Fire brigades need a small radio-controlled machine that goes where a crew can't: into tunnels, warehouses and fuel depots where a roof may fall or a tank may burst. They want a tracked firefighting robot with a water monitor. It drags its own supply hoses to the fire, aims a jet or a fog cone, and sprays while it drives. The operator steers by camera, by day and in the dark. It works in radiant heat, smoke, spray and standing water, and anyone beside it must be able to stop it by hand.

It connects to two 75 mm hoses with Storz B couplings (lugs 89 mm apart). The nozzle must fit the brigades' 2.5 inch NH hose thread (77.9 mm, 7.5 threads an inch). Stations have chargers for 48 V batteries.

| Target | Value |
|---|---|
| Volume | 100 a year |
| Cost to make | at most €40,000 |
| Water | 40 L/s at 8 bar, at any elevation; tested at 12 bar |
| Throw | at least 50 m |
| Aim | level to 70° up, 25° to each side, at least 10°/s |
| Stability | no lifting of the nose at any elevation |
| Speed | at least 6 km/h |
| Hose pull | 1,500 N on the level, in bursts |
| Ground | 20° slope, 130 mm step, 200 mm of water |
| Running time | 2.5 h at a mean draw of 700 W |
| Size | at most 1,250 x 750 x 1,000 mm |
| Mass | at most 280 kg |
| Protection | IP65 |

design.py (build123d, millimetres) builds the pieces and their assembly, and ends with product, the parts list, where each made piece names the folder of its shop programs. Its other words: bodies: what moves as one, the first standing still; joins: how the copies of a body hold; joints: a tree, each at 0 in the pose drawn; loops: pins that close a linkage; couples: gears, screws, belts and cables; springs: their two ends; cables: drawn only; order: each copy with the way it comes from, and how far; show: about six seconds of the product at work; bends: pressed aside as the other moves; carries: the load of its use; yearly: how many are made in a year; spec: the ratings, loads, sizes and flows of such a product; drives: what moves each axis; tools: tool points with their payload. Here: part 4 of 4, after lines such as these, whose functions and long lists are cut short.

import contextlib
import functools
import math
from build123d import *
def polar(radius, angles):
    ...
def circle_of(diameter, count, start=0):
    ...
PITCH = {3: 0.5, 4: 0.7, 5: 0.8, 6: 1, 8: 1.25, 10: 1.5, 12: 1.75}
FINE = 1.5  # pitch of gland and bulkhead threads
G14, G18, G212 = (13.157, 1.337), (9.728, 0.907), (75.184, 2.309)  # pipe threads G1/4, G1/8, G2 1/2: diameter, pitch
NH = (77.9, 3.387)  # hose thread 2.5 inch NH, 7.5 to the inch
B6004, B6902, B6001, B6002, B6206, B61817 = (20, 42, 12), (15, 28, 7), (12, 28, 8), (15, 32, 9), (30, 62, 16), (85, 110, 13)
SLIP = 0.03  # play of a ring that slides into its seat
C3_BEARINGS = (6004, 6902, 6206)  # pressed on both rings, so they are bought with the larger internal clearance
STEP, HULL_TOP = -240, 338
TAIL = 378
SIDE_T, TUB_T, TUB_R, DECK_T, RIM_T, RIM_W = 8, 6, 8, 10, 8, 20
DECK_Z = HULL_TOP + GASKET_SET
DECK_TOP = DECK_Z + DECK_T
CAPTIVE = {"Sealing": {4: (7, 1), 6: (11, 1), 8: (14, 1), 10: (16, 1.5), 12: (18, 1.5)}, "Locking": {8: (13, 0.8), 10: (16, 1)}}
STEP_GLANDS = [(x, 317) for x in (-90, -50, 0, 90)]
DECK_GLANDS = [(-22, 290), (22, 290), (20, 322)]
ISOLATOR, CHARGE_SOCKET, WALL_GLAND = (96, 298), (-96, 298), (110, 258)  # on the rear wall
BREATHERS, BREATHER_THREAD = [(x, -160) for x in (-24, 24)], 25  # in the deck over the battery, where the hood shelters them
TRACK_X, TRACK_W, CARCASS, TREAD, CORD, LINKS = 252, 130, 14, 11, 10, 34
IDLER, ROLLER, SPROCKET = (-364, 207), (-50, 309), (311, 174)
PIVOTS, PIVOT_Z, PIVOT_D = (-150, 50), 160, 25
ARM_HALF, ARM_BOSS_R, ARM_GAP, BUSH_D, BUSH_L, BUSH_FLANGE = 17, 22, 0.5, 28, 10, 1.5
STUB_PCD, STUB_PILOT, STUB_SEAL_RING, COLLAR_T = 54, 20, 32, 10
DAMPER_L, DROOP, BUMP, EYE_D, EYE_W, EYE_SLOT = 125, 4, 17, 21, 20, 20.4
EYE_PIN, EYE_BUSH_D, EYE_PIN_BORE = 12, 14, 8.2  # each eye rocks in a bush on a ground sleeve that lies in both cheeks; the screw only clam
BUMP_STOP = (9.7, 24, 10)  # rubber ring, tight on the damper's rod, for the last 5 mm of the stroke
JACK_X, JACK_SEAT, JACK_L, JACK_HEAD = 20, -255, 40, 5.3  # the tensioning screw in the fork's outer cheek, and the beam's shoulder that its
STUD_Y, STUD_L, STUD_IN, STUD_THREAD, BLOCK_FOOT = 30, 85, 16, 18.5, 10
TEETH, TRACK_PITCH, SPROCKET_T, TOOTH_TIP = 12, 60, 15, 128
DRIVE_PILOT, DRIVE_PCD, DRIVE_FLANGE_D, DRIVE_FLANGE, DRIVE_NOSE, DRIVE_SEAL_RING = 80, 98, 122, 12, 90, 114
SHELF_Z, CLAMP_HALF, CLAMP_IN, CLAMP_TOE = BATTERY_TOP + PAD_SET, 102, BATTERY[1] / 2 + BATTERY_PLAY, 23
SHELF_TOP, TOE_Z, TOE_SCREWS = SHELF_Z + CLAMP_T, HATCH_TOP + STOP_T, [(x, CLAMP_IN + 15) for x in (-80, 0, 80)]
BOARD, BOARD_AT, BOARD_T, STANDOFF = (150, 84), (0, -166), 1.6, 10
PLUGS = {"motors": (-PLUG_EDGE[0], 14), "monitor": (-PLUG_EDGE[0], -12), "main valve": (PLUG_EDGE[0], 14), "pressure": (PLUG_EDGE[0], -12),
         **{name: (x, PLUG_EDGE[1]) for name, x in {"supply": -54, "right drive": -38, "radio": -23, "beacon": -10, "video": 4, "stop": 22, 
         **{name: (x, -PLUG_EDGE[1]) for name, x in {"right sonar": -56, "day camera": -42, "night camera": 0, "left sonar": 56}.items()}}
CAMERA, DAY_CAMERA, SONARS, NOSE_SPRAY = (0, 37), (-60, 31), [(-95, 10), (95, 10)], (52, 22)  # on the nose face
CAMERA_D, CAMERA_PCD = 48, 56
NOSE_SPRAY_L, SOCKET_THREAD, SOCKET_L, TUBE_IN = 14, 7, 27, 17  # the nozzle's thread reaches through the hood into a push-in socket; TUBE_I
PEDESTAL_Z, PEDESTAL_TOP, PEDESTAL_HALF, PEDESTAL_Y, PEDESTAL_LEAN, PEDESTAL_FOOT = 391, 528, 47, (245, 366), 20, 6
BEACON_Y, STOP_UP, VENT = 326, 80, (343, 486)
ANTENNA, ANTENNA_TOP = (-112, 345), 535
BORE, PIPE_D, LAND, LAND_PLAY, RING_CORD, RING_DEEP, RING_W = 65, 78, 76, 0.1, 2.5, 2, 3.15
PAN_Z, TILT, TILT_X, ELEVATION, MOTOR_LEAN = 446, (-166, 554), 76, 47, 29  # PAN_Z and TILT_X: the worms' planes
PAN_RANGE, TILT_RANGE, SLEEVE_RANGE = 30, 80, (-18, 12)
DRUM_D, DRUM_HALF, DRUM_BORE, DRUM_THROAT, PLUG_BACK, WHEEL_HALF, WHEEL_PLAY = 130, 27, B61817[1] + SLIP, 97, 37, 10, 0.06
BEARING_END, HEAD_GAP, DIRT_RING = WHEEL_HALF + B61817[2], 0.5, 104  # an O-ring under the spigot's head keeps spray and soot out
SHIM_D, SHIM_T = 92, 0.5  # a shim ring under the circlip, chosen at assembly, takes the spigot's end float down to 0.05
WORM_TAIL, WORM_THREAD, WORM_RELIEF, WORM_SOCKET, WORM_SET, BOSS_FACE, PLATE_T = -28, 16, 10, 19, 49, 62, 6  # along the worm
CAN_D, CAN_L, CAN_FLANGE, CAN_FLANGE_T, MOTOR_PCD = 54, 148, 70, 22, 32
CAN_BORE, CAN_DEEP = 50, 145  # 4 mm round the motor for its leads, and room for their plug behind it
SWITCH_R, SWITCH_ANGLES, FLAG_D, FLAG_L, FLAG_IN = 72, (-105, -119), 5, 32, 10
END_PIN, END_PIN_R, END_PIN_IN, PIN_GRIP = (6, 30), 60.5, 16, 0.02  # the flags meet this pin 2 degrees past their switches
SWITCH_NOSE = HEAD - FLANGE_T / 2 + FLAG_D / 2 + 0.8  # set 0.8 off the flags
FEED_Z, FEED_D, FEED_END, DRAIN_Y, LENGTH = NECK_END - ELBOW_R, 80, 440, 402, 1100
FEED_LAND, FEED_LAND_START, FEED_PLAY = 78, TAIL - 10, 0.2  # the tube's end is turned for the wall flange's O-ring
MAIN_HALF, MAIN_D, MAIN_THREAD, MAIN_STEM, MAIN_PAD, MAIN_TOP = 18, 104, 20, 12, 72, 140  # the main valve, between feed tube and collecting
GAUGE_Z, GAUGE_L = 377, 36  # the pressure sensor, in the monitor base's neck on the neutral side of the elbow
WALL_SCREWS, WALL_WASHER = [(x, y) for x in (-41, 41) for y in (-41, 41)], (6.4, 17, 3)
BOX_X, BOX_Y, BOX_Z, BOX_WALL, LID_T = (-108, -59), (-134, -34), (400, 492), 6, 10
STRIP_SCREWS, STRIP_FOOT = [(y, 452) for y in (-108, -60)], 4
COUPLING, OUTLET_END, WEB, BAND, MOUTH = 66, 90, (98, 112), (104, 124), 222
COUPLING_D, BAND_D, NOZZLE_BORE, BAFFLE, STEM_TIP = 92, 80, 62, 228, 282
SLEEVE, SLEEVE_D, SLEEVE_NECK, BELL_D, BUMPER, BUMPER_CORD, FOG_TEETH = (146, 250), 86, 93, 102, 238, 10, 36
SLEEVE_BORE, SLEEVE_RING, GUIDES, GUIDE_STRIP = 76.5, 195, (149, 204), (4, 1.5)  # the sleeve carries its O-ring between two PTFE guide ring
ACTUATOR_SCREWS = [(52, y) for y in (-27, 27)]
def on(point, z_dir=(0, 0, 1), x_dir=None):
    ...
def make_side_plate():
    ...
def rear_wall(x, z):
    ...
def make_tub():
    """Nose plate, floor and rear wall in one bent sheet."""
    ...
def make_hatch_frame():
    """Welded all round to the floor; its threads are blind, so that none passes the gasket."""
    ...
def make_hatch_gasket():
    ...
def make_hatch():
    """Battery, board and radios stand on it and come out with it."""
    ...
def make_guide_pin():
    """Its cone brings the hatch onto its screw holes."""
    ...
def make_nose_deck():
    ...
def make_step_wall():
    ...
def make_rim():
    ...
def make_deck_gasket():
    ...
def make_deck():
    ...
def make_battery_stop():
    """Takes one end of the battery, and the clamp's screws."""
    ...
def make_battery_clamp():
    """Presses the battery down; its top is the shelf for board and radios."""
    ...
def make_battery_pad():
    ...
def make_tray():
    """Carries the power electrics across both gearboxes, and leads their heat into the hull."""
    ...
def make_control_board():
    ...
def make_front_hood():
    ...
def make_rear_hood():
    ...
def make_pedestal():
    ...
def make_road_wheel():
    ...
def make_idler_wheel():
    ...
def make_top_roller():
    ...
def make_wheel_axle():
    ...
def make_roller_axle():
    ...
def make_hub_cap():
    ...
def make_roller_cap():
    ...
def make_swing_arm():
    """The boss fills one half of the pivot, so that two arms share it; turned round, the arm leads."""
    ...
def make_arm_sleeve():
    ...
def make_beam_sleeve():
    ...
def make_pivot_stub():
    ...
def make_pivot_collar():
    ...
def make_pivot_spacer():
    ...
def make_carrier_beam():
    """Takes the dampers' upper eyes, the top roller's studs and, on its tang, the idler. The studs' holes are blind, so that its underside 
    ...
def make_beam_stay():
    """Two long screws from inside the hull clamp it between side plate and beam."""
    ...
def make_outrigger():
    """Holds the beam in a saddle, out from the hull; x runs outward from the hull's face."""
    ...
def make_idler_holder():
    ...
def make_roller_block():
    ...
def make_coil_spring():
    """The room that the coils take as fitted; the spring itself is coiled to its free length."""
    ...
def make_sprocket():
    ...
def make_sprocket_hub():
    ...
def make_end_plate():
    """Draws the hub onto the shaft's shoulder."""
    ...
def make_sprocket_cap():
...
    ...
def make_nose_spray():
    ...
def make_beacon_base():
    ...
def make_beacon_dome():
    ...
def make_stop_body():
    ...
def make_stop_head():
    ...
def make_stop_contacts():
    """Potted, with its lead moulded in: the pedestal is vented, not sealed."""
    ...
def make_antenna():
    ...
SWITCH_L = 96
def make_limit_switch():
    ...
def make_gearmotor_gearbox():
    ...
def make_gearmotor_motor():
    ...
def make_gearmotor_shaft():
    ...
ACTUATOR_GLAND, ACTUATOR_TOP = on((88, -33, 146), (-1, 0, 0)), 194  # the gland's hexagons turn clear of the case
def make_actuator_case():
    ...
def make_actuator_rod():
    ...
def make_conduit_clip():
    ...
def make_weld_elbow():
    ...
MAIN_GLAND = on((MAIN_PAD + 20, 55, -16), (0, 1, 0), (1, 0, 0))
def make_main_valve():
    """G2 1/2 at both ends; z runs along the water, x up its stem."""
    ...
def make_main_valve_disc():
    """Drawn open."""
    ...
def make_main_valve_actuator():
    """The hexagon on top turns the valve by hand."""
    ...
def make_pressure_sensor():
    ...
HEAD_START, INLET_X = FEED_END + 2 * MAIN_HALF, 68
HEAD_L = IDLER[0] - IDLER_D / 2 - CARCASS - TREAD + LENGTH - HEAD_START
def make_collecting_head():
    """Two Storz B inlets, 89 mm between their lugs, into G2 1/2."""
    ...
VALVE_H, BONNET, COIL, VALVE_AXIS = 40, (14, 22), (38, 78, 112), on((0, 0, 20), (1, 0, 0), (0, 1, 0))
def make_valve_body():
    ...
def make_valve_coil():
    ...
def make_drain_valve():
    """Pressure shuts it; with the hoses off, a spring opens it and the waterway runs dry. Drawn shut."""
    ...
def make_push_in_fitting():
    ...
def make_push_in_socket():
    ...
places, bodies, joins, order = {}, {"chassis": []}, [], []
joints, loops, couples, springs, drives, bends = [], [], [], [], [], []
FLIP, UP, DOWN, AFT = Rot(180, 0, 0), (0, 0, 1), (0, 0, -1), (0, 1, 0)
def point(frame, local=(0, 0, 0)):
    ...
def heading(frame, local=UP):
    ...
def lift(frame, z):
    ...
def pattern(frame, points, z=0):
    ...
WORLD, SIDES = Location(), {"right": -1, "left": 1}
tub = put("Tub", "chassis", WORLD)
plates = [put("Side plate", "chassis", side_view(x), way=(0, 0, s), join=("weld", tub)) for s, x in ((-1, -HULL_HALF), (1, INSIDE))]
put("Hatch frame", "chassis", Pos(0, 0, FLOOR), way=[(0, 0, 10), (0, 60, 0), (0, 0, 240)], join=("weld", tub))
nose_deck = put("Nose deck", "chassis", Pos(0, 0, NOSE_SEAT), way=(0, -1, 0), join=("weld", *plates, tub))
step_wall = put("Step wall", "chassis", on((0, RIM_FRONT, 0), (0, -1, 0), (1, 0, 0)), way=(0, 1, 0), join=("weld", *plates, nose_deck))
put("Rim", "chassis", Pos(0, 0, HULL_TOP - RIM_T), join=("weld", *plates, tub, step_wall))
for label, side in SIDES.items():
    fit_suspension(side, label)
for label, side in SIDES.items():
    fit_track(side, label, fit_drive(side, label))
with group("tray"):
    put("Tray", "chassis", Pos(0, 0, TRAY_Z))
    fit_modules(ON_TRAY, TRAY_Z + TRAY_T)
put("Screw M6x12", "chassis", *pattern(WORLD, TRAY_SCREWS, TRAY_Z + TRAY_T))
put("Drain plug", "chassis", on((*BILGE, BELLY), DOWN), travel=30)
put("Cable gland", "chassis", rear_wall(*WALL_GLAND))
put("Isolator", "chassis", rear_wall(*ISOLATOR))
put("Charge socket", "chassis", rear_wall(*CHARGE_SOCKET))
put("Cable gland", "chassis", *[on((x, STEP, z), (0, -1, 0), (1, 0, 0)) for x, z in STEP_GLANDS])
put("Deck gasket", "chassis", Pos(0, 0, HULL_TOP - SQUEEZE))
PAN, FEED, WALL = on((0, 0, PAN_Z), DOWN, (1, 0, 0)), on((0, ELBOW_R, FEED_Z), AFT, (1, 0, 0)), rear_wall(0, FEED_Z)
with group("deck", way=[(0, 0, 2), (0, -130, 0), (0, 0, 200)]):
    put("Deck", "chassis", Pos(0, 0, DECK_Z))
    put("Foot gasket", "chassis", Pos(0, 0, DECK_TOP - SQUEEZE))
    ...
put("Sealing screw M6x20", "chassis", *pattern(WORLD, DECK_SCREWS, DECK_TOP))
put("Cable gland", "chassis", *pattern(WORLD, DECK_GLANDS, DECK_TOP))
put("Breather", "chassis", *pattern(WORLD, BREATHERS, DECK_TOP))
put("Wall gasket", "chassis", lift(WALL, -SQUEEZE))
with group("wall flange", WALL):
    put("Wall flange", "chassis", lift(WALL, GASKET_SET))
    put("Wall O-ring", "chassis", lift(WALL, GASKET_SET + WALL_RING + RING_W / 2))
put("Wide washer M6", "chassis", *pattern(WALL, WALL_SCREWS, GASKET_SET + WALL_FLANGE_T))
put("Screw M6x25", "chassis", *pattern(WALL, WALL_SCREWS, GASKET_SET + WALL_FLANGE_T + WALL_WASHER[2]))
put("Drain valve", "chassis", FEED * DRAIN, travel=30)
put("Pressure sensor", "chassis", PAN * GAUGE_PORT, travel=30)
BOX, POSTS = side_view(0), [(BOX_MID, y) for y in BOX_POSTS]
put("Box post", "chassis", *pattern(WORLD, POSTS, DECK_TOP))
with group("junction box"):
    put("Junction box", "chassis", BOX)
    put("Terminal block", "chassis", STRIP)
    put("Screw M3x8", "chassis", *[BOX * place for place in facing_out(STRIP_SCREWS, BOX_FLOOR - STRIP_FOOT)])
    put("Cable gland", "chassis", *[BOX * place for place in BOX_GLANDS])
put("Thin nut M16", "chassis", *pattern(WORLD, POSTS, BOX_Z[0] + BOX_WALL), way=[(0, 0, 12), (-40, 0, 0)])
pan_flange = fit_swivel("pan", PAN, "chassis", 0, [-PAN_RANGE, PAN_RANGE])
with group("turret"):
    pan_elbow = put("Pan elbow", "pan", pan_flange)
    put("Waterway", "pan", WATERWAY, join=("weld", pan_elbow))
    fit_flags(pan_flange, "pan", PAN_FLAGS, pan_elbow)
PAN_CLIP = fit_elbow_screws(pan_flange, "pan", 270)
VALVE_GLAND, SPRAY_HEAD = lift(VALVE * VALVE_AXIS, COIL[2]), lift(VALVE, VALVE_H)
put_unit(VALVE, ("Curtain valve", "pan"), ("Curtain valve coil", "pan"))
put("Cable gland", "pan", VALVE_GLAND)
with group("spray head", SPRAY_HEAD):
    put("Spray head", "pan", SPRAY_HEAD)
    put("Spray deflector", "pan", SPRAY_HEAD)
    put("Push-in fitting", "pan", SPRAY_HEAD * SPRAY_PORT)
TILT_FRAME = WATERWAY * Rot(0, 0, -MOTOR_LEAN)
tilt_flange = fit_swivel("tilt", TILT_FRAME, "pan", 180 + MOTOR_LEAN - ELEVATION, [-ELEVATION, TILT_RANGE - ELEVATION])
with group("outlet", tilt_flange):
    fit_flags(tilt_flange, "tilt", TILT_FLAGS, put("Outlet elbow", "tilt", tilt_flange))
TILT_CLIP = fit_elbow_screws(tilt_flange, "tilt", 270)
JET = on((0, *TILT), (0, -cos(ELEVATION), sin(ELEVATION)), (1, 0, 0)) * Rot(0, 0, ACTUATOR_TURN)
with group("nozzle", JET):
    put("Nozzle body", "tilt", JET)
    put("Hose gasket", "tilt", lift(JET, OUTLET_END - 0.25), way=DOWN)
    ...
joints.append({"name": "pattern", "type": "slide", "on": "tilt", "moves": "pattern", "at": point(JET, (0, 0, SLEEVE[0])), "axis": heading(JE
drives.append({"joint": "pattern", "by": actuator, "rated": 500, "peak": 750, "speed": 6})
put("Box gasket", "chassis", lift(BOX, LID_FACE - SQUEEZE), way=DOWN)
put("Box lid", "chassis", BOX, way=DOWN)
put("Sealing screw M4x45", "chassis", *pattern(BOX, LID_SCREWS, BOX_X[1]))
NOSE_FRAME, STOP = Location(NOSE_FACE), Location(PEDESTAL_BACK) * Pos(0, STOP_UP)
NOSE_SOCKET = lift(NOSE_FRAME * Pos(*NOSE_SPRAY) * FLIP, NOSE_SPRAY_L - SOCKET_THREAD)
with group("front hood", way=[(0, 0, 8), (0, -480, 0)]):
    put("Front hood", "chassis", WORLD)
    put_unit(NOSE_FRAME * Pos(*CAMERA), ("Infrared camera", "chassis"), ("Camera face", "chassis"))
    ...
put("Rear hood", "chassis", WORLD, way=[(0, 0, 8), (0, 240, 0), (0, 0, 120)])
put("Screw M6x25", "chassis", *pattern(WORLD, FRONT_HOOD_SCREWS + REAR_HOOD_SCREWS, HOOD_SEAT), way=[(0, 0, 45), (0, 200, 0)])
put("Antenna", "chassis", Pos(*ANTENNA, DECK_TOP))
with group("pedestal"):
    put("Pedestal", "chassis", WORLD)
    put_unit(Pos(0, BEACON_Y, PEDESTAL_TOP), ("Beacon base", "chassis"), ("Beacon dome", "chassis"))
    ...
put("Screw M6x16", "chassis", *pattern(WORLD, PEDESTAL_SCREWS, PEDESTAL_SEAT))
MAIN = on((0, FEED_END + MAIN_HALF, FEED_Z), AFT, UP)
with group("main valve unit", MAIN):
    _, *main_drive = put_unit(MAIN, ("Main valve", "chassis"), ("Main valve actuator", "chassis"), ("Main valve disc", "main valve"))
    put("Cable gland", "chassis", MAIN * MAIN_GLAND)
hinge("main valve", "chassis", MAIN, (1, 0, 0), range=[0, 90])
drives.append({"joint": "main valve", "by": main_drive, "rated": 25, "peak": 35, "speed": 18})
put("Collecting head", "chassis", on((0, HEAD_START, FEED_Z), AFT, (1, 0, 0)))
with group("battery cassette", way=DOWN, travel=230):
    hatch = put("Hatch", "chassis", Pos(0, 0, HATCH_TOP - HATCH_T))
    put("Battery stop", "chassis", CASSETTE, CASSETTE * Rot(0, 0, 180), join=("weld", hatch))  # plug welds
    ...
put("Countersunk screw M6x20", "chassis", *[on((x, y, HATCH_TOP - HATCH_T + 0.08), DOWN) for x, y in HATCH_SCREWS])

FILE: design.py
# Rails. 48 V from the battery, through the 125 A fuse and the isolator, on 16 mm2: the converter, 9 A on its own fuse, and behind the contactor two motor controllers, 52 A peak each, on 10 mm2.
# The charge socket reaches the battery on 2 x 4 mm2, through a 25 A fuse and a blocking diode beside the pole, so that socket and lead are dead without a charger.
# Each controller feeds its motor on 3 x 6 mm2, and its brake (1 A) and encoder on a screened lead. 24 V 15 A from the converter: the control board, 9.8 A at most, behind a 10 A fuse.
# On the board: H-bridges for pan (3 A), tilt (3 A) and pattern (1.4 A); switches for valve, beacon, relay and contactor coil (0.4 A each); inputs for four limit switches,
# two motor encoders and two sonars; an inclinometer; CAN to the controllers; 12 V for cameras and video transmitter; 5 V for the radio. Radio and video share the antenna through the diplexer.
# Every lead that leaves the hull has a quick fuse of its own on the board: main valve 2 A, stop button 1 A, curtain valve 0.75 A, beacon and night camera 0.5 A, day camera and the monitor's
# sensors 0.25 A, each sonar 0.125 A, pressure sensor 0.063 A. The H-bridges switch a shorted motor lead off themselves, and the encoders have a 5 V converter of their own.
# A diode and a capacitor carry controller and radio through the dip while a fuse clears. The main valve (0.8 A) takes a PWM set point, and its supply from behind the relay.
# The stop button's two contacts break the feed and the return of the contactor's coil and of the relay before the H-bridges: either cuts every drive; the spring brakes close, the worms hold and the main valve shuts.
# The controller reads both contacts and the relay's output, and keeps both coils off until it is reset from the console.
# Leads are drawn by their shortest way. Each has a keyed plug, or ferrules in the junction box, and slack enough to lower the cassette, draw a hood or lift the deck
# The two leads of a pair of limit switches share one gland with a two-hole insert
cables = []


def via(body, frame, z=0, way=1):
    """A point of a cable on a frame's z axis, running along it."""
    return [body, point(frame, (0, 0, z)), heading(frame, (0, 0, way))]


def into_gland(body, frame, inside=-6):
    return via(body, frame, 21, -1), via(body, frame, inside, -1)


def out_of_gland(body, frame, inside=-6):
    return via(body, frame, inside), via(body, frame, 21)


def cable(d, finish, *through):
    """A point is (x, y, z) on the chassis, or [body, point] or [body, point, direction]."""
    legs = [p if isinstance(p, list) else ["chassis", p] for p in through]
    spots = [Vector(*leg[1]) for leg in legs]
    for k, leg in enumerate(legs):
        way = sum(((b - a).normalized() for a, b in zip(spots[max(k - 1, 0):k + 1], spots[max(k - 1, 0) + 1:k + 2])), Vector())
        legs[k] = [leg[0], list(leg[1]), list(leg[2]) if len(leg) > 2 else [round(c, 3) for c in way.normalized()]]
    cables.append({"d": d, "finish": finish, "through": legs})


PLUS, MINUS, LEAD_WIRE, CONDUIT = "red rubber", "black rubber", "grey rubber", "black plastic"
plug = lambda name: (BOARD_AT[0] + PLUGS[name][0], BOARD_AT[1] + PLUGS[name][1], SHELF_Z + STANDOFF + BOARD_T + 4)
cable(8, PLUS, (POLE_X + 7, POLE_Y, POLE_Z[0] + 2), (111, -50, 262), (110, -60, 294), (92, -76, 300))
cable(8, PLUS, (78, -64, 302), (84, 0, 308), (96, 200, 302), ["chassis", (ISOLATOR[0], TAIL - 34, ISOLATOR[1]), AFT])
cable(8, PLUS, (92, TAIL - 22, 288), (82, 348, 270), (72, 328, 258))
cable(7, PLUS, (80, 284, 258), (90, 245, 258))
cable(8, MINUS, (POLE_X + 7, POLE_Y + 2, POLE_Z[1]), (112, -28, 198), (112, 14, 234), (100, 80, 256), (98, 135, 258))
cable(7, PLUS, (64, 296, 281), (52, 272, 314), (0, 255, 329), (-52, 240, 314), (-66, 226, 279))
cable(7, MINUS, (66, 200, 279), (54, 200, 314), (0, 200, 329), (-54, 200, 314), (-66, 200, 279))
cable(5, PLUS, (ISOLATOR[0] - 10, TAIL - 28, ISOLATOR[1]), (52, 340, 312), (0, 334, 327), (-48, 326, 310), (-66, 316, 269))
cable(5, MINUS, (-92, 245, 250), (-92, 276, 250))
cable(8, MINUS, ["chassis", (CHARGE_SOCKET[0], TAIL - 26, CHARGE_SOCKET[1]), (0, -1, 0)], (-112, 200, 304), (-100, 0, 300), (-90, -64, 296))
cable(8, MINUS, (-98, -76, 295), (-112, -62, 286), (-111, -50, 260), (-POLE_X - 7, POLE_Y, POLE_Z[0] + 2))
for label, s in SIDES.items():
    cable(9, "orange rubber", (s * 21, SPROCKET[0] - 222, 182), (s * 22, 36, 194), (s * 46, 12, 226), (s * 64, 46, 252), (s * 64, 135, 254))
    cable(6, LEAD_WIRE, ["chassis", (s * 76, SPROCKET[0] - 296, SPROCKET[1]), (0, -1, 0)], (s * 78, -14, 204), (s * 80, 20, 240), (s * 82, 135, 246))
    cable(5, LEAD_WIRE, plug(f"{label} drive"), (s * 50, -86, 320), (s * 66, 0, 322), (s * 72, 100, 304), (s * 74, 150, 279))
cable(6, MINUS, plug("supply"), (-62, -112, 316), (-84, -60, 320), (-92, 20, 312), (-100, 200, 292), (-96, 262, 286), (-88, 296, 269))
cable(4, LEAD_WIRE, plug("radio"), (-34, -108, 303))
cable(4, LEAD_WIRE, plug("video"), (22, -108, 303))
cable(5, LEAD_WIRE, plug("contactor"), (92, -100, 322), (104, 0, 322), (104, 240, 312), (82, 304, 281))
for start, end in ((-24, -17), (12, 5)):
    cable(3, MINUS, (start, -86, SHELF_TOP + 6), (end, -86, SHELF_TOP + 6))
cable(3, MINUS, ["chassis", (*ANTENNA, DECK_TOP - 8), DOWN], (-106, 316, 318), (-94, 0, 330), (-40, -50, 328), (-6, -74, SHELF_TOP + 20))
beacon_gland, button_gland, sensor_gland = pattern(WORLD, DECK_GLANDS, DECK_TOP)
cable(5, LEAD_WIRE, ["chassis", (0, BEACON_Y, PEDESTAL_TOP - 16), DOWN], (-18, 308, 482), *into_gland("chassis", beacon_gland, -DECK_T), (-40, 278, 322), (-74, 100, 326), (-62, -40, 326), (-20, -100, 324), plug("beacon"))
cable(5, LEAD_WIRE, ["chassis", point(STOP, (0, -19, -38)), DOWN], *into_gland("chassis", button_gland, -DECK_T), (40, 278, 322), (80, 100, 328), (58, -40, 330), (32, -100, 324), plug("stop"))
cable(5, LEAD_WIRE, via("chassis", PAN * GAUGE_PORT, GAUGE_L), (-96, 18, 364), (-84, 70, 358), (-30, 200, 358), (0, 264, 362), (0, 298, 388), (8, 318, 404), *into_gland("chassis", sensor_gland, -DECK_T),
      (36, 310, 324), (62, 270, 330), (94, 100, 331), (96, -40, 331), (90, -150, 326), plug("pressure"))
cable(6, MINUS, *out_of_gland("chassis", MAIN * MAIN_GLAND), (116, 442, 352), (132, 442, 300), (120, 428, 264), *into_gland("chassis", rear_wall(*WALL_GLAND)),
      (116, 330, 268), (122, 240, 296), (122, 0, 308), (112, -110, 314), plug("main valve"))
for (x, z), (place, depth), to in zip(STEP_GLANDS, ((SONARS[0], 30), (DAY_CAMERA, 24), (CAMERA, 45), (SONARS[1], 30)), ("right sonar", "day camera", "night camera", "left sonar")):
    cable(5, LEAD_WIRE, via("chassis", NOSE_FRAME * Pos(*place), -depth, -1), *into_gland("chassis", on((x, STEP, z), (0, -1, 0))), plug(to))
for (x, y), start, end in zip(POSTS, ("monitor", "motors"), (-96, -72)):
    cable(7, MINUS, plug(start), (x, y - 24, DECK_Z - 16), ["chassis", (x, y, DECK_Z), UP], ["chassis", (x, y, BOX_Z[0] + 16), UP], (BOX_FLOOR - 9, end, STRIP_SCREWS[0][1] - 9))

# Conduits from the junction box to the monitor
to_tilt, to_switches, to_valve, to_pan, to_actuator, to_pan_switches = (BOX * place for place in BOX_GLANDS)
pan_gland, tilt_gland = (lift(frame * along_worm(BOSS_FACE), PLATE_T) * CAN_GLAND for frame in (PAN, TILT_FRAME))
# The conduits end at the glands; inside each can a flat lead with the motor's two cores and the encoder's four runs on beside the motor to its connector.
for body, swivel in (("chassis", PAN), ("pan", TILT_FRAME)):
    can, gap = lift(swivel * along_worm(BOSS_FACE), PLATE_T), 2 - CAN_BORE / 2
    cable(2.5, LEAD_WIRE, via(body, can * CAN_GLAND, 0, -1), via(body, can * Pos(gap, 0), CAN_FLANGE_T), via(body, can * Pos(gap, 0), CAN_DEEP - 14),
          [body, point(can, (-14, 4, CAN_DEEP - 4))], [body, point(can, (-2, 8.5, CAN_DEEP - 9))])
cable(9, CONDUIT, *out_of_gland("chassis", to_pan), (-54, -184, 437), (-26, -156, 442), (-22, -108, 445), *into_gland("chassis", pan_gland))
# The actuator's conduit has 310 mm from gland to clip; full pan and tilt need 235.
cable(9, CONDUIT, *out_of_gland("chassis", to_actuator), (-96, -205, 450), (-100, -256, 430), (-58, -256, 430), (-14, -206, 450), ["tilt", (20, -190, 482)], via("tilt", TILT_CLIP),
      ["tilt", (22, -252, 560)], ["tilt", (24, -285, 603)], *into_gland("tilt", JET * ACTUATOR_GLAND))
# The valve's conduit has 195 mm from gland to gland, so that it bends on 3.5 diameters or more over the whole pan.
cable(9, CONDUIT, *out_of_gland("chassis", to_valve), (-99, -45, 555), (-115, -24, 591), ["pan", (-91, 11, 613)], *into_gland("pan", VALVE_GLAND))
cable(9, CONDUIT, *out_of_gland("chassis", to_tilt), (-60, -100, 552), ["pan", (-4, -82, 548)], ["pan", (24, -84, 600)], ["pan", (26, -84, 680)], ["pan", (50, -128, 700)],
      ["pan", (70, -156, 650)], *into_gland("pan", tilt_gland))
# The tilt switches' leads pass over the pan motor, and hang down only beyond its can's reach.
for k, (at_pan, at_tilt) in enumerate(zip(*(pattern(frame, polar(SWITCH_R, SWITCH_ANGLES), SWITCH_NOSE) for frame in (PAN, TILT_FRAME)))):
    beside = Pos(0, 4.2 * k - 2.1)
    cable(4, CONDUIT, *out_of_gland("chassis", to_switches * beside), (-74, -76, 552), (-48, -68, 548), (-28, -62, 508), via("pan", PAN_CLIP * beside),
          ["pan", (120, -64 - 5 * k, 484)], ["pan", (184 + 6 * k, -96 - 2 * k, 456 - 8 * k)], ["pan", (194 + 8 * k, -156 - 6 * k, 468 - 6 * k)],
          ["pan", (172 + 4 * k, -206 - 11 * k, 495 + 9 * k)], via("pan", at_tilt, SWITCH_L, -1))
    cable(4, CONDUIT, *out_of_gland("chassis", to_pan_switches * beside), (-74, 22, 412), (-56 + 6 * k, 52 + 10 * k, 378), via("chassis", at_pan, SWITCH_L, -1))
# The second water curtain: black PTFE tube 6 x 4, from the push-in fitting on the spray head to the push-in socket on the nose's nozzle
cable(6, "black plastic", via("pan", SPRAY_HEAD * SPRAY_PORT, 19 - TUBE_IN), via("pan", SPRAY_HEAD * SPRAY_PORT, 19), ["pan", (90, 84, 590)], (76, 74, 470), (70, 50, 400), (84, 4, 365),
      (84, -170, 360), (66, -260, 355), via("chassis", NOSE_SOCKET, SOCKET_L + 12, -1), via("chassis", NOSE_SOCKET, SOCKET_L - TUBE_IN, -1))


def placed(part, name):
    return [place * part for place in places[name]]


if __name__ == "__main__":
    assembly = Compound(children=[
        *placed(make_tub(), "Tub"),  # Tub
        *placed(make_side_plate(), "Side plate"),  # Side plate
        *placed(make_hatch_frame(), "Hatch frame"),  # Hatch frame
        *placed(make_nose_deck(), "Nose deck"),  # Nose deck
        *placed(make_step_wall(), "Step wall"),  # Step wall
        *placed(make_rim(), "Rim"),  # Rim
        *placed(make_pivot_stub(), "Pivot stub"),  # Pivot stub
        *placed(make_o_ring(STUB_SEAL_RING - 2, 2), "Stub O-ring"),  # Stub O-ring
        *placed(make_outrigger(), "Outrigger"),  # Outrigger
        *placed(make_swing_arm(), "Swing arm"),  # Swing arm
        *placed(make_flanged_bush(), "Pivot bush"),  # Pivot bush
        *placed(make_damper_body(), "Damper body"),  # Damper body
        *placed(make_damper_rod(), "Damper rod"),  # Damper rod
        *placed(make_coil_spring(), "Coil spring"),  # Coil spring
        *placed(make_ring(*BUMP_STOP), "Bump stop"),  # Bump stop
        *placed(make_damper_eye(), "Damper eye"),  # Damper eye
        *placed(make_eye_bush(), "Eye bush"),  # Eye bush
        *placed(make_arm_sleeve(), "Arm sleeve"),  # Arm sleeve
        *placed(make_beam_sleeve(), "Beam sleeve"),  # Beam sleeve
        *placed(make_wheel_axle(), "Wheel axle"),  # Wheel axle
        *placed(make_road_wheel(), "Road wheel"),  # Road wheel
        *placed(make_hub_cap(), "Hub cap"),  # Hub cap
        *placed(make_ring(PIVOT_D, 35, 2 * ARM_GAP), "Thrust washer"),  # Thrust washer
        *placed(make_pivot_spacer(), "Pivot spacer"),  # Pivot spacer
        *placed(make_pivot_collar(), "Pivot collar"),  # Pivot collar
        *placed(make_carrier_beam(), "Carrier beam"),  # Carrier beam
        *placed(make_beam_stay(), "Beam stay"),  # Beam stay
        *placed(make_idler_holder(), "Idler holder"),  # Idler holder
        *placed(make_jack_screw(), "Jack screw"),  # Jack screw
        *placed(make_nut(8, 13, 4), "Jack nut"),  # Jack nut
        *placed(make_idler_wheel(), "Idler wheel"),  # Idler wheel
        *placed(make_stud(), "Stud"),  # Stud
        *placed(make_roller_block(), "Roller block"),  # Roller block
        *placed(make_roller_axle(), "Roller axle"),  # Roller axle
        *placed(make_top_roller(), "Top roller"),  # Top roller
        *placed(make_roller_cap(), "Roller cap"),  # Roller cap
        *placed(make_gearbox_case(), "Drive gearbox"),  # Drive gearbox
        *placed(make_gearbox_output(), "Drive output"),  # Drive output
        *placed(make_drive_stator(), "Drive stator"),  # Drive stator
        *placed(make_drive_rotor(), "Drive rotor"),  # Drive rotor
        *placed(make_drive_brake(), "Drive brake"),  # Drive brake
        *placed(make_drive_housing(), "Drive housing"),  # Drive housing
        *placed(make_o_ring(DRIVE_SEAL_RING - 2, 2), "Drive O-ring"),  # Drive O-ring
        *placed(make_drive_shaft(), "Drive shaft"),  # Drive shaft
        *placed(make_circlip(55, 65, 2), "Bore circlip"),  # Bore circlip
        *placed(make_shaft_seal(), "Shaft seal"),  # Shaft seal
        *placed(make_key(8, 7, 32), "Drive key"),  # Drive key
        *placed(make_sprocket_hub(), "Sprocket hub"),  # Sprocket hub
        *placed(make_sprocket(), "Sprocket"),  # Sprocket
        *placed(make_end_plate(), "End plate"),  # End plate
        *placed(make_sprocket_cap(), "Sprocket cap"),  # Sprocket cap
        *placed(make_track(), "Track"),  # Track
        *placed(make_tray(), "Tray"),  # Tray
        *placed(make_module("Motor controller"), "Motor controller"),  # Motor controller
        *placed(make_module("Contactor"), "Contactor"),  # Contactor
        *placed(make_module("Converter"), "Converter"),  # Converter
        *placed(make_drain_plug(), "Drain plug"),  # Drain plug
        *placed(make_breather(), "Breather"),  # Breather
        *placed(make_isolator(), "Isolator"),  # Isolator
        *placed(make_charge_socket(), "Charge socket"),  # Charge socket
        *placed(make_gland(), "Cable gland"),  # Cable gland
        *placed(make_deck_gasket(), "Deck gasket"),  # Deck gasket
        *placed(make_deck(), "Deck"),  # Deck
        *placed(make_foot_gasket(), "Foot gasket"),  # Foot gasket
        *placed(make_monitor_base(), "Monitor base"),  # Monitor base
        *placed(make_monitor_foot(), "Monitor foot"),  # Monitor foot
        *placed(make_weld_elbow(), "Weld elbow"),  # Weld elbow
        *placed(make_feed_tube(), "Feed tube"),  # Feed tube
        *placed(make_wall_flange(), "Wall flange"),  # Wall flange
        *placed(make_wall_gasket(), "Wall gasket"),  # Wall gasket
        *placed(make_o_ring(FEED_LAND, RING_CORD), "Wall O-ring"),  # Wall O-ring
        *placed(make_ring(*WALL_WASHER), "Wide washer M6"),  # Wide washer M6
        *placed(make_drain_valve(), "Drain valve"),  # Drain valve
        *placed(make_o_ring(RING_GROOVE, RING_CORD), "Water O-ring"),  # Water O-ring
        *placed(make_pressure_sensor(), "Pressure sensor"),  # Pressure sensor
        *placed(make_main_valve(), "Main valve"),  # Main valve
        *placed(make_main_valve_disc(), "Main valve disc"),  # Main valve disc
        *placed(make_main_valve_actuator(), "Main valve actuator"),  # Main valve actuator
        *placed(make_collecting_head(), "Collecting head"),  # Collecting head
        *placed(make_box_post(), "Box post"),  # Box post
        *placed(make_junction_box(), "Junction box"),  # Junction box
        *placed(make_terminal_block(), "Terminal block"),  # Terminal block
        *placed(make_box_gasket(), "Box gasket"),  # Box gasket
        *placed(make_box_lid(), "Box lid"),  # Box lid
        *placed(make_worm_housing(), "Worm housing"),  # Worm housing
        *placed(make_dowel(*END_PIN), "End stop pin"),  # End stop pin
        *placed(make_grease_nipple(), "Grease nipple"),  # Grease nipple
        *placed(make_o_ring(DIRT_RING - 2, 2), "Dirt O-ring"),  # Dirt O-ring
        *placed(make_spigot(), "Spigot"),  # Spigot
        *placed(make_key(SPIGOT_KEY[0], 6, SPIGOT_KEY[1]), "Wheel key"),  # Wheel key
        *placed(make_worm_wheel(), "Worm wheel"),  # Worm wheel
        *placed(make_ring(B61817[0] + SLIP, SHIM_D, SHIM_T), "Shim ring"),  # Shim ring
        *placed(make_retaining_ring(), "Retaining ring"),  # Retaining ring
        *placed(make_o_ring(B61817[0], RING_CORD), "Back-up O-ring"),  # Back-up O-ring
        *placed(make_gearmotor_gearbox(), "Gearmotor gearbox"),  # Gearmotor gearbox
        *placed(make_gearmotor_motor(), "Gearmotor motor"),  # Gearmotor motor
        *placed(make_gearmotor_shaft(), "Gearmotor shaft"),  # Gearmotor shaft
        *placed(make_motor_plate(), "Motor plate"),  # Motor plate
        *placed(make_worm(), "Worm"),  # Worm
        *placed(make_motor_can(), "Motor can"),  # Motor can
        *placed(make_limit_switch(), "Limit switch"),  # Limit switch
        *placed(make_pan_elbow(), "Pan elbow"),  # Pan elbow
        *placed(make_waterway(), "Waterway"),  # Waterway
        *placed(make_dowel(FLAG_D, FLAG_L), "Flag"),  # Flag
        *placed(make_conduit_clip(), "Conduit clip"),  # Conduit clip
        *placed(make_valve_body(), "Curtain valve"),  # Curtain valve
        *placed(make_valve_coil(), "Curtain valve coil"),  # Curtain valve coil
        *placed(make_spray_head(), "Spray head"),  # Spray head
        *placed(make_spray_deflector(), "Spray deflector"),  # Spray deflector
        *placed(make_push_in_fitting(), "Push-in fitting"),  # Push-in fitting
        *placed(make_outlet_elbow(), "Outlet elbow"),  # Outlet elbow
        *placed(make_nozzle_body(), "Nozzle body"),  # Nozzle body
        *placed(make_ring(BORE, 78.8, 3), "Hose gasket"),  # Hose gasket
        *placed(make_baffle_stem(), "Baffle stem"),  # Baffle stem
        *placed(make_actuator_band(), "Actuator band"),  # Actuator band
        *placed(make_pattern_sleeve(), "Pattern sleeve"),  # Pattern sleeve
        *placed(make_o_ring(LAND, RING_CORD), "Sleeve O-ring"),  # Sleeve O-ring
        *placed(make_circlip(SEAL_BORE, GUIDE_GROOVE, GUIDE_STRIP[0], 1), "Guide ring"),  # Guide ring
        *placed(make_o_ring(BELL_D - BUMPER_CORD, BUMPER_CORD), "Bumper ring"),  # Bumper ring
        *placed(make_sleeve_post(), "Sleeve post"),  # Sleeve post
        *placed(make_actuator_case(), "Actuator case"),  # Actuator case
        *placed(make_actuator_rod(), "Actuator rod"),  # Actuator rod
        *placed(make_ring(8.4, 16, 1.6), "Washer M8"),  # Washer M8
        *placed(make_front_hood(), "Front hood"),  # Front hood
        *placed(make_infrared_camera(), "Infrared camera"),  # Infrared camera
        *placed(make_camera_face(), "Camera face"),  # Camera face
        *placed(make_day_camera(), "Day camera"),  # Day camera
        *placed(make_camera_window(), "Camera window"),  # Camera window
        *placed(make_sonar(), "Sonar"),  # Sonar
        *placed(make_nose_spray(), "Nose spray"),  # Nose spray
        *placed(make_push_in_socket(), "Push-in socket"),  # Push-in socket
        *placed(make_rear_hood(), "Rear hood"),  # Rear hood
        *placed(make_antenna(), "Antenna"),  # Antenna
        *placed(make_pedestal(), "Pedestal"),  # Pedestal
        *placed(make_beacon_base(), "Beacon base"),  # Beacon base
        *placed(make_beacon_dome(), "Beacon dome"),  # Beacon dome
        *placed(make_stop_body(), "Stop button body"),  # Stop button body
        *placed(make_stop_head(), "Stop button head"),  # Stop button head
        *placed(make_stop_contacts(), "Stop button contacts"),  # Stop button contacts

        *placed(make_hatch(), "Hatch"),  # Hatch
        *placed(make_battery_stop(), "Battery stop"),  # Battery stop
        *placed(make_guide_pin(), "Guide pin"),  # Guide pin
        *placed(make_hatch_gasket(), "Hatch gasket"),  # Hatch gasket
        *placed(make_battery(), "Battery"),  # Battery
        *placed(make_battery_clamp(), "Battery clamp"),  # Battery clamp
        *placed(make_ring(3, 4.2, STANDOFF), "Standoff"),  # Standoff
        *placed(make_battery_pad(), "Battery pad"),  # Battery pad
        *placed(make_control_board(), "Control board"),  # Control board
        *placed(make_module("Radio"), "Radio"),  # Radio
        *placed(make_module("Video transmitter"), "Video transmitter"),  # Video transmitter
        *placed(make_module("Fuse holder"), "Fuse holder"),  # Fuse holder
        *placed(make_module("Charge fuse"), "Charge fuse"),  # Charge fuse
        *placed(make_module("Diplexer"), "Diplexer"),  # Diplexer
        *placed(make_inner_ring(B6001), "Bearing 6001 inner ring"),  # Bearing 6001 inner ring
        *placed(make_outer_ring(B6001), "Bearing 6001 outer ring"),  # Bearing 6001 outer ring
        *placed(make_inner_ring(B6002), "Bearing 6002 inner ring"),  # Bearing 6002 inner ring
        *placed(make_outer_ring(B6002), "Bearing 6002 outer ring"),  # Bearing 6002 outer ring
        *placed(make_inner_ring(B6004), "Bearing 6004 inner ring"),  # Bearing 6004 inner ring
        *placed(make_outer_ring(B6004), "Bearing 6004 outer ring"),  # Bearing 6004 outer ring
        *placed(make_inner_ring(B6206), "Bearing 6206 inner ring"),  # Bearing 6206 inner ring
        *placed(make_outer_ring(B6206), "Bearing 6206 outer ring"),  # Bearing 6206 outer ring
        *placed(make_inner_ring(B6902), "Bearing 6902 inner ring"),  # Bearing 6902 inner ring
        *placed(make_outer_ring(B6902), "Bearing 6902 outer ring"),  # Bearing 6902 outer ring
        *placed(make_inner_ring(B61817), "Bearing 61817 inner ring"),  # Bearing 61817 inner ring
        *placed(make_outer_ring(B61817), "Bearing 61817 outer ring"),  # Bearing 61817 outer ring
        *placed(make_button_screw(8, 50), "Button screw M8x50"),  # Button screw M8x50
        *placed(make_button_screw(8, 60), "Button screw M8x60"),  # Button screw M8x60
        *placed(make_countersunk_screw(4, 12), "Countersunk screw M4x12"),  # Countersunk screw M4x12
        *placed(make_countersunk_screw(6, 20), "Countersunk screw M6x20"),  # Countersunk screw M6x20
        *placed(make_lock_nut(), "Lock nut M8"),  # Lock nut M8
        *placed(make_washer_screw("Locking", 8, 20), "Locking screw M8x20"),  # Locking screw M8x20
        *placed(make_washer_screw("Locking", 8, 25), "Locking screw M8x25"),  # Locking screw M8x25
        *placed(make_washer_screw("Locking", 10, 20), "Locking screw M10x20"),  # Locking screw M10x20
        *placed(make_nut(10, 16, 8.4), "Nut M10"),  # Nut M10
        *placed(make_cap_screw(3, 8), "Screw M3x8"),  # Screw M3x8
        *placed(make_cap_screw(3, 10), "Screw M3x10"),  # Screw M3x10
        *placed(make_cap_screw(4, 8), "Screw M4x8"),  # Screw M4x8
        *placed(make_cap_screw(4, 12), "Screw M4x12"),  # Screw M4x12
        *placed(make_cap_screw(4, 16), "Screw M4x16"),  # Screw M4x16
        *placed(make_cap_screw(4, 35), "Screw M4x35"),  # Screw M4x35
        *placed(make_cap_screw(5, 14), "Screw M5x14"),  # Screw M5x14
        *placed(make_cap_screw(5, 16), "Screw M5x16"),  # Screw M5x16
        *placed(make_cap_screw(5, 30), "Screw M5x30"),  # Screw M5x30
        *placed(make_cap_screw(5, 60), "Screw M5x60"),  # Screw M5x60
        *placed(make_cap_screw(6, 12), "Screw M6x12"),  # Screw M6x12
        *placed(make_cap_screw(6, 16), "Screw M6x16"),  # Screw M6x16
        *placed(make_cap_screw(6, 25), "Screw M6x25"),  # Screw M6x25
        *placed(make_cap_screw(8, 45), "Screw M8x45"),  # Screw M8x45
        *placed(make_cap_screw(8, 55), "Screw M8x55"),  # Screw M8x55
        *placed(make_cap_screw(12, 50), "Screw M12x50"),  # Screw M12x50
        *placed(make_cap_screw(12, 65), "Screw M12x65"),  # Screw M12x65
        *placed(make_washer_screw("Sealing", 4, 45), "Sealing screw M4x45"),  # Sealing screw M4x45
        *placed(make_washer_screw("Sealing", 6, 20), "Sealing screw M6x20"),  # Sealing screw M6x20
        *placed(make_washer_screw("Sealing", 8, 20), "Sealing screw M8x20"),  # Sealing screw M8x20
        *placed(make_washer_screw("Sealing", 8, 22), "Sealing screw M8x22"),  # Sealing screw M8x22
        *placed(make_washer_screw("Sealing", 8, 35), "Sealing screw M8x35"),  # Sealing screw M8x35
        *placed(make_washer_screw("Sealing", 10, 20), "Sealing screw M10x20"),  # Sealing screw M10x20
        *placed(make_washer_screw("Sealing", 12, 120), "Sealing screw M12x120"),  # Sealing screw M12x120
        *placed(make_set_screw(4, 5), "Set screw M4x5"),  # Set screw M4x5
        *placed(make_set_screw(6, 6), "Set screw M6x6"),  # Set screw M6x6
        *placed(make_ring(22, 29, 6), "Stop button nut"),  # Stop button nut
        *placed(make_nut(8, 13, 4), "Thin nut M8"),  # Thin nut M8
        *placed(make_nut(16, 24, 8), "Thin nut M16"),  # Thin nut M16
    ])

S235, S304, AL, AL7075, CAST_AL = "mild steel S235", "stainless steel 304", "aluminium 6061-T6", "aluminium 7075-T6", "aluminium A356"
GREY, RED, CHAMPAGNE, GOLD, BLACK = "#7d848a paint", "#c3142d paint", "#b9ae92 anodised aluminium", "#c9ad72 anodised aluminium", "#17181b anodised aluminium"


def thread(male, d, pitch, frame, start, end):
    return {"male": male, "d": d, "pitch": pitch, "from": point(frame, (0, 0, start)), "to": point(frame, (0, 0, end))}


def made(material, finish, *names, **more):
    return {name: {"folder": name.lower().replace(" ", "_"), "material": material, "finish": finish, **more} for name in names}


def bought(name, material, finish, grams, *threads, **more):
    return {"bought": name, "material": material, "finish": finish, "grams": grams, **({"threads": list(threads)} if threads else {}), **more}


def washer_screw(name):
    kind, (d, length) = name.split()[0], map(int, name.split("M")[-1].split("x"))
    washer = {"Sealing": "bonded seal", "Locking": "ribbed lock washer"}[kind]
    return bought(f"socket cap screw M{d} x {length} with captive {washer}", S304, "stainless steel", round(0.0062 * d * d * (length + 2.3 * d), 1),
                  thread(True, d, PITCH[d], WORLD, 0, CAPTIVE[kind][d][1] - length))


STANDARD = {"Screw": "ISO4762", "Countersunk screw": "ISO10642", "Set screw": "ISO4026"}
DRIVE = "brushless motor 48 V 1.2 kW with planetary gearbox 18:1, right-angle output, spring brake 8 N m and encoder"
GEARMOTOR = "planetary gear motor 42 mm, 24 V, 110 rpm, 2.7 N m, encoder"
DAMPER = "oil damper 125 mm eye to eye, 22 mm stroke, eyes 14 x 20, with spring seat"
ACTUATOR = "linear actuator 24 V 30 W, 500 N, 30 mm stroke, self-locking, IP67, with limit switches"
MAIN_VALVE = "butterfly valve DN65, 2.5 inch BSP threads, 16 bar, with geared motor 24 V 20 W, 25 N m, PWM positioner, shuts in 5 s on its own capacitor when power or signal fails, IP67"
BUTTON = "emergency stop button 22 mm, 40 mm head, twist release, 2 NC in a potted block with moulded lead, IP67"
BEACON, SOLENOID = "LED beacon 24 V 5 W, 66 mm, M16 stud, IP65", "solenoid valve G1/4, 24 V 8 W, 16 bar, normally closed"
NIGHT_CAMERA, COLOUR_CAMERA = "infrared camera 700 lines with 12 LEDs, 12 V 4 W, IP67", "colour camera 700 lines in stainless case M20, 12 V 1 W, IP68"

pieces = {
    **made(S235, GREY, "Tub", "Hatch frame", "Nose deck", "Step wall", "Rim", "Hatch", "Battery stop"),
    **made("structural steel S355", GREY, "Side plate"),
    **made(S235, GREY, "Deck", threads=[thread(False, 16, FINE, Pos(*p), 0, DECK_T) for p in POSTS]),
    **made("rubber EPDM", "black rubber", "Deck gasket", "Foot gasket", "Wall gasket", "Hatch gasket", "Box gasket"),
    **made("foam", "black rubber", "Battery pad"),
    **made("aluminium 5052-H32", "aluminium", "Tray"),
    **made(S235, "zinc steel", "Battery clamp"),
    **made("FR4", "green plastic", "Control board"),
    **made(CAST_AL, RED, "Front hood", "Rear hood", "Pedestal"),
    **made(AL, CHAMPAGNE, "Road wheel", "Top roller", "Outrigger", "Beam stay", "Idler holder", "Roller block", "Pivot collar", "Pivot spacer", "Drive housing"),
    **made(AL7075, CHAMPAGNE, "Swing arm", "Carrier beam"),
    **made(AL, GOLD, "Hub cap", "Roller cap", "Sprocket cap"),
    **made("steel C45", "zinc steel", "Idler wheel", "Wheel axle", "Roller axle", "Sprocket hub", "End plate"),
    **made("steel C45", "nickel", "Pivot stub"),
    **made("alloy steel 42CrMo4", "nickel", "Drive shaft"),
    **made("wear steel 450 HB", "dark steel", "Sprocket"),
    **made("spring steel", "black paint", "Coil spring"),
    **made(AL, BLACK, "Motor plate", "Motor can", "Actuator band", "Pattern sleeve"),
    **made(AL, BLACK, "Spray head", threads=[thread(True, 10, PITCH[10], WORLD, SPRAY_SEAT + 2.5, SPRAY_L)]),
    **made(AL, BLACK, "Spray deflector", threads=[thread(False, 10, PITCH[10], WORLD, SPRAY_SEAT, SPRAY_L)]),
    **made(S304, "stainless steel", "Monitor foot", "Feed tube", "Wall flange", "Spigot", "Sleeve post", "Guide pin"),
    **made("stainless steel 420", "ground steel", "Arm sleeve", "Beam sleeve"),
    **made("alloy steel 42CrMo4", "dark steel", "Worm"),
    **made(S304, RED, "Monitor base", "Pan elbow", "Waterway"),
    **made(S304, RED, "Outlet elbow", threads=[thread(True, *NH, OUTLET_AXIS, COUPLING + 6, OUTLET_END)]),
    **made(AL, RED, "Junction box", "Box lid"),
    **made(AL, RED, "Worm housing", threads=[thread(False, 8, 1, Pos(*p), -DRUM_HALF, -8) for p in polar(SWITCH_R, SWITCH_ANGLES)]),
    **made("phosphor bronze", "bronze", "Worm wheel"),
    **made(AL, BLACK, "Box post", threads=[thread(True, 16, FINE, WORLD, -DECK_T, -2.5), thread(True, 16, FINE, WORLD, POST_L + 2.5, POST_L + 16)]),
    **made(AL, BLACK, "Nozzle body", threads=[thread(False, *NH, WORLD, COUPLING, OUTLET_END - 3.5), thread(False, 12, PITCH[12], WORLD, *WEB)]),
    **made(AL, BLACK, "Baffle stem", threads=[thread(True, 12, PITCH[12], WORLD, WEB[0] - 2, WEB[1] - 3.15)]),
    **{name: {"bought": f"{STANDARD[name.rsplit(' ', 1)[0]]} {name.split()[-1]}", "finish": "stainless steel"} for name in places if name.rsplit(" ", 1)[0] in STANDARD},
    **{f"Bearing {name} {ring} ring": bought(f"ball bearing {name}-2RS{' C3' * (name in C3_BEARINGS)}, {size[0]} x {size[1]} x {size[2]}", "bearing steel", "ground steel", grams)
       for name, size, both in ((6001, B6001, (8, 14)), (6002, B6002, (11, 19)), (6004, B6004, (26, 43)), (6902, B6902, (6, 10)), (6206, B6206, (75, 125)), (61817, B61817, (120, 150)))
       for ring, grams in zip(("inner", "outer"), both)},
    "Wide washer M6": bought("thick washer DIN 7349, 6.4 x 17 x 3", S304, "stainless steel", 4.6),
    "Jack screw": {"bought": f"ISO4017 M8x{JACK_L}", "finish": "stainless steel"},
    "Jack nut": {"bought": "ISO4035 M8", "finish": "stainless steel"},
    "Washer M8": {"bought": "ISO7089 M8"},
    **{f"Button screw M8x{length}": bought(f"button head socket screw with flange M8 x {length}, ISO 7380-2", S304, "stainless steel", grams, thread(True, 8, PITCH[8], WORLD, 0, -length))
       for length, grams in ((50, 21), (60, 24))},
    "Lock nut M8": bought("nylon-insert lock nut with flange M8, DIN 6926", S304, "stainless steel", 8, thread(False, 8, PITCH[8], WORLD, 0, LOCK_NUT_H)),
    "Nut M10": {"bought": "ISO4032 M10"},
    "Thin nut M16": {"bought": "ISO4035 M16x1.5"},
    "Thin nut M8": {"bought": "ISO4035 M8x1"},
    "Stud": {"bought": f"ROD M10x{STUD_L}"},
    "Standoff": {"bought": f"STANDOFF M3x{STANDOFF}"},
    "Flag": bought(f"hardened dowel pin {FLAG_D} m6 x {FLAG_L}, ISO 8734", "bearing steel", "ground steel", 5),
    "End stop pin": bought(f"hardened dowel pin {END_PIN[0]} m6 x {END_PIN[1]}, ISO 8734", "bearing steel", "ground steel", 6.6),
    "Grease nipple": bought("stainless cone-head nipple for grease, M6 x 1", S304, "stainless steel", 3, thread(True, 6, PITCH[6], WORLD, 0, -5.5)),
    **{name: washer_screw(name) for name in places if name.split()[0] in CAPTIVE},
    "Water O-ring": {"bought": "ORING 72x2.5", "material": "rubber EPDM"},
    "Back-up O-ring": {"bought": f"ORING {B61817[0]}x2.5", "material": "rubber NBR"},
    "Sleeve O-ring": {"bought": f"ORING {LAND}x2.5", "material": "rubber EPDM"},
    "Wall O-ring": {"bought": f"ORING {FEED_LAND}x2.5", "material": "rubber EPDM"},
    "Dirt O-ring": {"bought": f"ORING {DIRT_RING - 2}x2", "material": "rubber NBR"},
    "Guide ring": bought("split guide ring for a 76 mm rod, 4 x 1.5, carbon-filled PTFE", "PTFE", "dark grey plastic", 3, flexible=True),
    "Bump stop": bought("bump stop 9.7 x 24 x 10 for a 10 mm rod, rubber", "rubber NBR", "black rubber", 4.5),
    "Drive O-ring": {"bought": f"ORING {DRIVE_SEAL_RING - 2}x2", "material": "rubber NBR"},
    "Stub O-ring": {"bought": f"ORING {STUB_SEAL_RING - 2}x2", "material": "rubber NBR"},
    "Bumper ring": {"bought": "ORING 92x10", "material": "silicone", "finish": "#c3142d rubber"},
    "Hose gasket": bought("hose gasket 2.5 inch NH, EPDM", "rubber EPDM", "black rubber", 6),
    "Pivot bush": bought("flanged composite bush 25 x 28 x 11.5, flange 35", "steel lined with bronze and PTFE", "bronze", 15),
    "Eye bush": bought(f"wrapped composite bush {EYE_PIN} x {EYE_BUSH_D} x {EYE_W}", "steel lined with bronze and PTFE", "tin-plated steel", 6),
    "Thrust washer": bought("thrust washer 25 x 35 x 1, bronze", "phosphor bronze", "bronze", 4),
    "Bore circlip": bought("bore circlip DIN 472 62 x 2, groove 65 x 2.15", "spring steel", "blackened spring steel", 12, flexible=True),
    "Shim ring": bought(f"precision shim ring {B61817[0]} x {SHIM_D} x {SHIM_T}, stainless, from a set in steps of 0.05", S304, "stainless steel", 3.8),
    "Retaining ring": bought("shaft circlip DIN 471 85 x 3, groove 81.5 x 3.15", "spring steel", "blackened spring steel", 36, flexible=True),
    "Shaft seal": bought("rotary shaft seal 30 x 47 x 7, type AS, nbr", "rubber", "black rubber", 16),
    "Drive key": bought("parallel key DIN6885 A 8 x 7 x 32, steel C45", "steel C45", "bright steel", 13),
    "Wheel key": bought("parallel key DIN6885 A 6 x 6 x 14, steel C45", "steel C45", "bright steel", 3.6),
    "Cable gland": bought("brass cable gland M16 x 1.5, cable 5 to 9 mm, IP68", "brass", "nickel-plated", 26, thread(True, 16, FINE, WORLD, 0, -6)),
    "Breather": bought("membrane breather M25 x 1.5 for battery cases, with O-ring, bursts at 0.1 bar, IP67", S304, "stainless steel", 45, thread(True, BREATHER_THREAD, FINE, WORLD, 0, -DECK_T)),
    "Drain plug": bought("screw plug G1/4, DIN 908, with captive seal", S304, "stainless steel", 15, thread(True, *G14, WORLD, 0, -8)),
    "Track": bought(f"rubber track {TRACK_W} x {TRACK_PITCH} x {LINKS} with steel cords and links, flame-retardant", "rubber CR", "black rubber", 13500),
    "Damper body": bought(DAMPER, "steel", "black paint", 210),
    "Damper rod": bought(DAMPER, "steel", "bright steel", 50, thread(True, 10, 1, WORLD, EYE_SEAT, EYE_SEAT + 10)),
    "Damper eye": bought(DAMPER, "steel", "black paint", 90, thread(False, 10, 1, WORLD, EYE_SEAT, EYE_SEAT + 10)),
    "Conduit clip": bought("conduit clip 9 mm, rubber-lined stainless steel, M5", S304, "stainless steel", 6),
    "Drive gearbox": bought(DRIVE, "aluminium and steel", "grey paint", 7700, *[thread(False, d, PITCH[d], place, 0, -depth) for d, place, depth in GEARBOX_THREADS]),
    "Drive output": bought(DRIVE, "steel", "bright steel", 550),
    "Drive stator": bought(DRIVE, "aluminium, steel and copper", "black paint", 3600),
    "Drive rotor": bought(DRIVE, "steel", "bright steel", 1500),
    "Drive brake": bought(DRIVE, "steel", "black paint", 1500),
    "Battery": bought("lithium-ion NMC battery 48 V 40 Ah (13S9P, 21700 cells) with management board, protection and thermistor, 120 A", "steel case", "#2b4a78 paint", 13000),
    "Motor controller": bought("brushless motor controller 48 V 60 A with CAN, encoder input and brake output", "aluminium", "aluminium", 520),
    "Contactor": bought("contactor 48 V 150 A with precharge, 24 V coil", "pa6", "black plastic", 310),
    "Converter": bought("DC-DC converter 48 V to 24 V 15 A with input fuse", "aluminium", "aluminium", 300),
    "Radio": bought("radio data modem 868 MHz 1 W, 5 V", "aluminium", "black paint", 60),
    "Video transmitter": bought("video transmitter 1.2 GHz 2 W, two channels, 12 V", "aluminium", "black paint", 70),
    "Fuse holder": bought("fuse holder with 125 A 58 V fuse", "pa6", "black plastic", 60),
    "Charge fuse": bought("charge protection module 58 V with 25 A fuse and ideal diode", "pa6", "black plastic", 45),
    "Diplexer": bought("diplexer 868 MHz and 1.2 GHz, 5 W, 60 dB isolation, SMA", "aluminium", "aluminium", 50),
    "Isolator": bought("battery isolator switch 48 V 150 A, M24, IP67", "pa6", "red plastic", 140, thread(True, 24, FINE, WORLD, 0, -10)),
    "Charge socket": bought("charging socket 58 V 20 A with cap, M24, IP67", "brass", "nickel-plated", 70, thread(True, 24, FINE, WORLD, 0, -10)),
    "Terminal block": bought("terminal block, 8 ways on 3 levels, 1.5 mm2, 15 A", "pa6", "grey plastic", 40),
    "Infrared camera": bought(NIGHT_CAMERA, "aluminium", "light grey paint", 190, *[thread(False, 3, PITCH[3], Pos(*p), 0, 4.5) for p in circle_of(CAMERA_PCD, 4, 45)]),
    "Camera face": bought(NIGHT_CAMERA, "glass", "black plastic", 10),
    "Day camera": bought(COLOUR_CAMERA, S304, "stainless steel", 95, thread(True, 20, FINE, WORLD, 0, -24)),
    "Camera window": bought(COLOUR_CAMERA, "glass", "black plastic", 3),
    "Sonar": bought("ultrasonic obstacle sensor M12, 24 V 0.5 W, IP67", S304, "stainless steel", 20, thread(True, 12, 1, WORLD, 0, -30)),
    "Nose spray": bought("flat spray nozzle G1/8, long thread", S304, "stainless steel", 15, thread(True, *G18, WORLD, 0, -NOSE_SPRAY_L)),
    "Beacon base": bought(BEACON, "PC", "black plastic", 90, thread(True, 16, FINE, WORLD, 0, -16), thread(True, 56, FINE, WORLD, 12, 18)),
    "Beacon dome": bought(BEACON, "PC", "#d0101c plastic", 25, thread(False, 56, FINE, WORLD, 12, 18)),
    "Stop button body": bought(BUTTON, "pa6", "black plastic", 14, thread(True, 22, FINE, WORLD, -0.5, -13)),
    "Stop button head": bought(BUTTON, "pa6", "red plastic", 14),
    "Stop button nut": bought(BUTTON, "pa6", "grey plastic", 4, thread(False, 22, FINE, WORLD, 0, 6)),
    "Stop button contacts": bought(BUTTON, "pa6", "grey plastic", 28),
    "Antenna": bought("dual-band glass-fibre antenna, M12 stud", "glass fibre", "white plastic", 70, thread(True, 12, FINE, WORLD, 0, -8)),
    "Limit switch": bought("inductive proximity switch M8 x 1, 24 V, IP67, with plug", S304, "stainless steel", 24, thread(True, 8, 1, WORLD, 0, SWITCH_L - 20)),
    "Gearmotor gearbox": bought(GEARMOTOR, "steel and zinc", "steel", 350, *[thread(False, 4, PITCH[4], Pos(*p), 0, -8) for p in circle_of(MOTOR_PCD, 4, 45)]),
    "Gearmotor motor": bought(GEARMOTOR, "zinc steel", "grey zinc steel", 352),
    "Gearmotor shaft": bought(GEARMOTOR, "steel C45", "steel", 12),
    "Actuator case": bought(ACTUATOR, "aluminium", "black paint", 620, thread(False, 16, FINE, ACTUATOR_GLAND, 0, -8), *[thread(False, 5, PITCH[5], Pos(*p), BAND[1], BAND[1] + 10) for p in ACTUATOR_SCREWS]),
    "Actuator rod": bought(ACTUATOR, S304, "black steel", 70),
    "Weld elbow": bought("weld elbow DN65 90 degrees, 76.1 x 2.9, EN 10253-4", S304, "stainless steel", 520),
    "Collecting head": bought("collecting head 2 x Storz B to 2.5 inch BSP, with check flaps, 16 bar", "aluminium", "aluminium", 3300, thread(False, *G212, WORLD, 0, 20)),
    "Main valve": bought(MAIN_VALVE, S304, "stainless steel", 2000, thread(False, *G212, WORLD, -MAIN_HALF - MAIN_THREAD, -MAIN_HALF), thread(True, *G212, WORLD, MAIN_HALF, MAIN_HALF + MAIN_THREAD)),
    "Main valve disc": bought(MAIN_VALVE, S304, "stainless steel", 230),
    "Main valve actuator": bought(MAIN_VALVE, "aluminium", "black paint", 950, thread(False, 16, FINE, MAIN_GLAND, 0, -8)),
    "Pressure sensor": bought("pressure transmitter G1/4, 0 to 16 bar, 24 V, 4 to 20 mA, moulded lead, IP67", S304, "stainless steel", 55, thread(True, *G14, WORLD, 0, -9)),
    "Drain valve": bought("automatic drain valve G1/4, opens below 0.3 bar, 16 bar", S304, "stainless steel", 40, thread(True, *G14, WORLD, 0, -7)),
    "Curtain valve": bought(SOLENOID, "brass", "brass", 260, thread(True, *G14, WORLD, 0, -10), thread(False, *G14, WORLD, VALVE_H - 11, VALVE_H)),
    "Curtain valve coil": bought(SOLENOID, "pa6", "black plastic", 170, thread(False, 16, FINE, VALVE_AXIS, COIL[2] - 8, COIL[2])),
    "Push-in fitting": bought("all-metal push-in fitting G1/8 male, 6 mm tube, straight, 16 bar, 150 C", "brass", "nickel", 14, thread(True, *G18, WORLD, 0, -6)),
    "Push-in socket": bought("all-metal push-in fitting G1/8 female, 6 mm tube, straight, 16 bar, 150 C", "brass", "nickel", 17, thread(False, *G18, WORLD, 0, SOCKET_THREAD)),
}

product = {
    "name": "Tracked firefighting robot with water monitor",
    "yearly": 100,
    "pieces": pieces,
    "bodies": bodies,
    "joins": joins,
    "joints": joints,
    "loops": loops,
    "couples": couples,
    "springs": springs,
    "bends": bends,
    "drives": drives,
    "tools": [{"on": "Baffle stem-1", "at": point(JET, (0, 0, STEM_TIP)), "payload_kg": 1}],  # the water in the nozzle; the jet's recoil passes through both axes
    "cables": cables,
    "order": order,
    "show": [{"move": {"left track": 180, "right track": 180}, "seconds": 1.5},
             {"move": {"pan": -PAN_RANGE, "tilt": -35, "main valve": 45}, "seconds": 1.3},
             {"move": {"pan": PAN_RANGE, "pattern": SLEEVE_RANGE[0]}, "seconds": 1.5},
             {"move": {"tilt": TILT_RANGE - ELEVATION, "pattern": SLEEVE_RANGE[1], "main valve": 0}, "seconds": 1.2},
             {"move": {"pan": 0, "tilt": 0, "pattern": 0}, "seconds": 1}],
    # Recoil of 40 L/s at 8 bar; the main valve allows less for a low jet.
    "carries": [{"on": ["Nozzle body-1"], "newtons": 1600, "way": heading(JET, DOWN)}],
    "spec": {"size": [LENGTH, 650, None], "grams": 250000, "volts": 48, "watts": 700, "ip": 65, "run_hours": 2.5,
             "flows": [{"of": "water", "bar": 8, "in": [INLET_X, HEAD_START + HEAD_L - 20, FEED_Z], "out": point(JET, (34, 0, MOUTH + 3)),
                        "open": {"main valve": 0}, "shut": {"main valve": 90}}]},
}
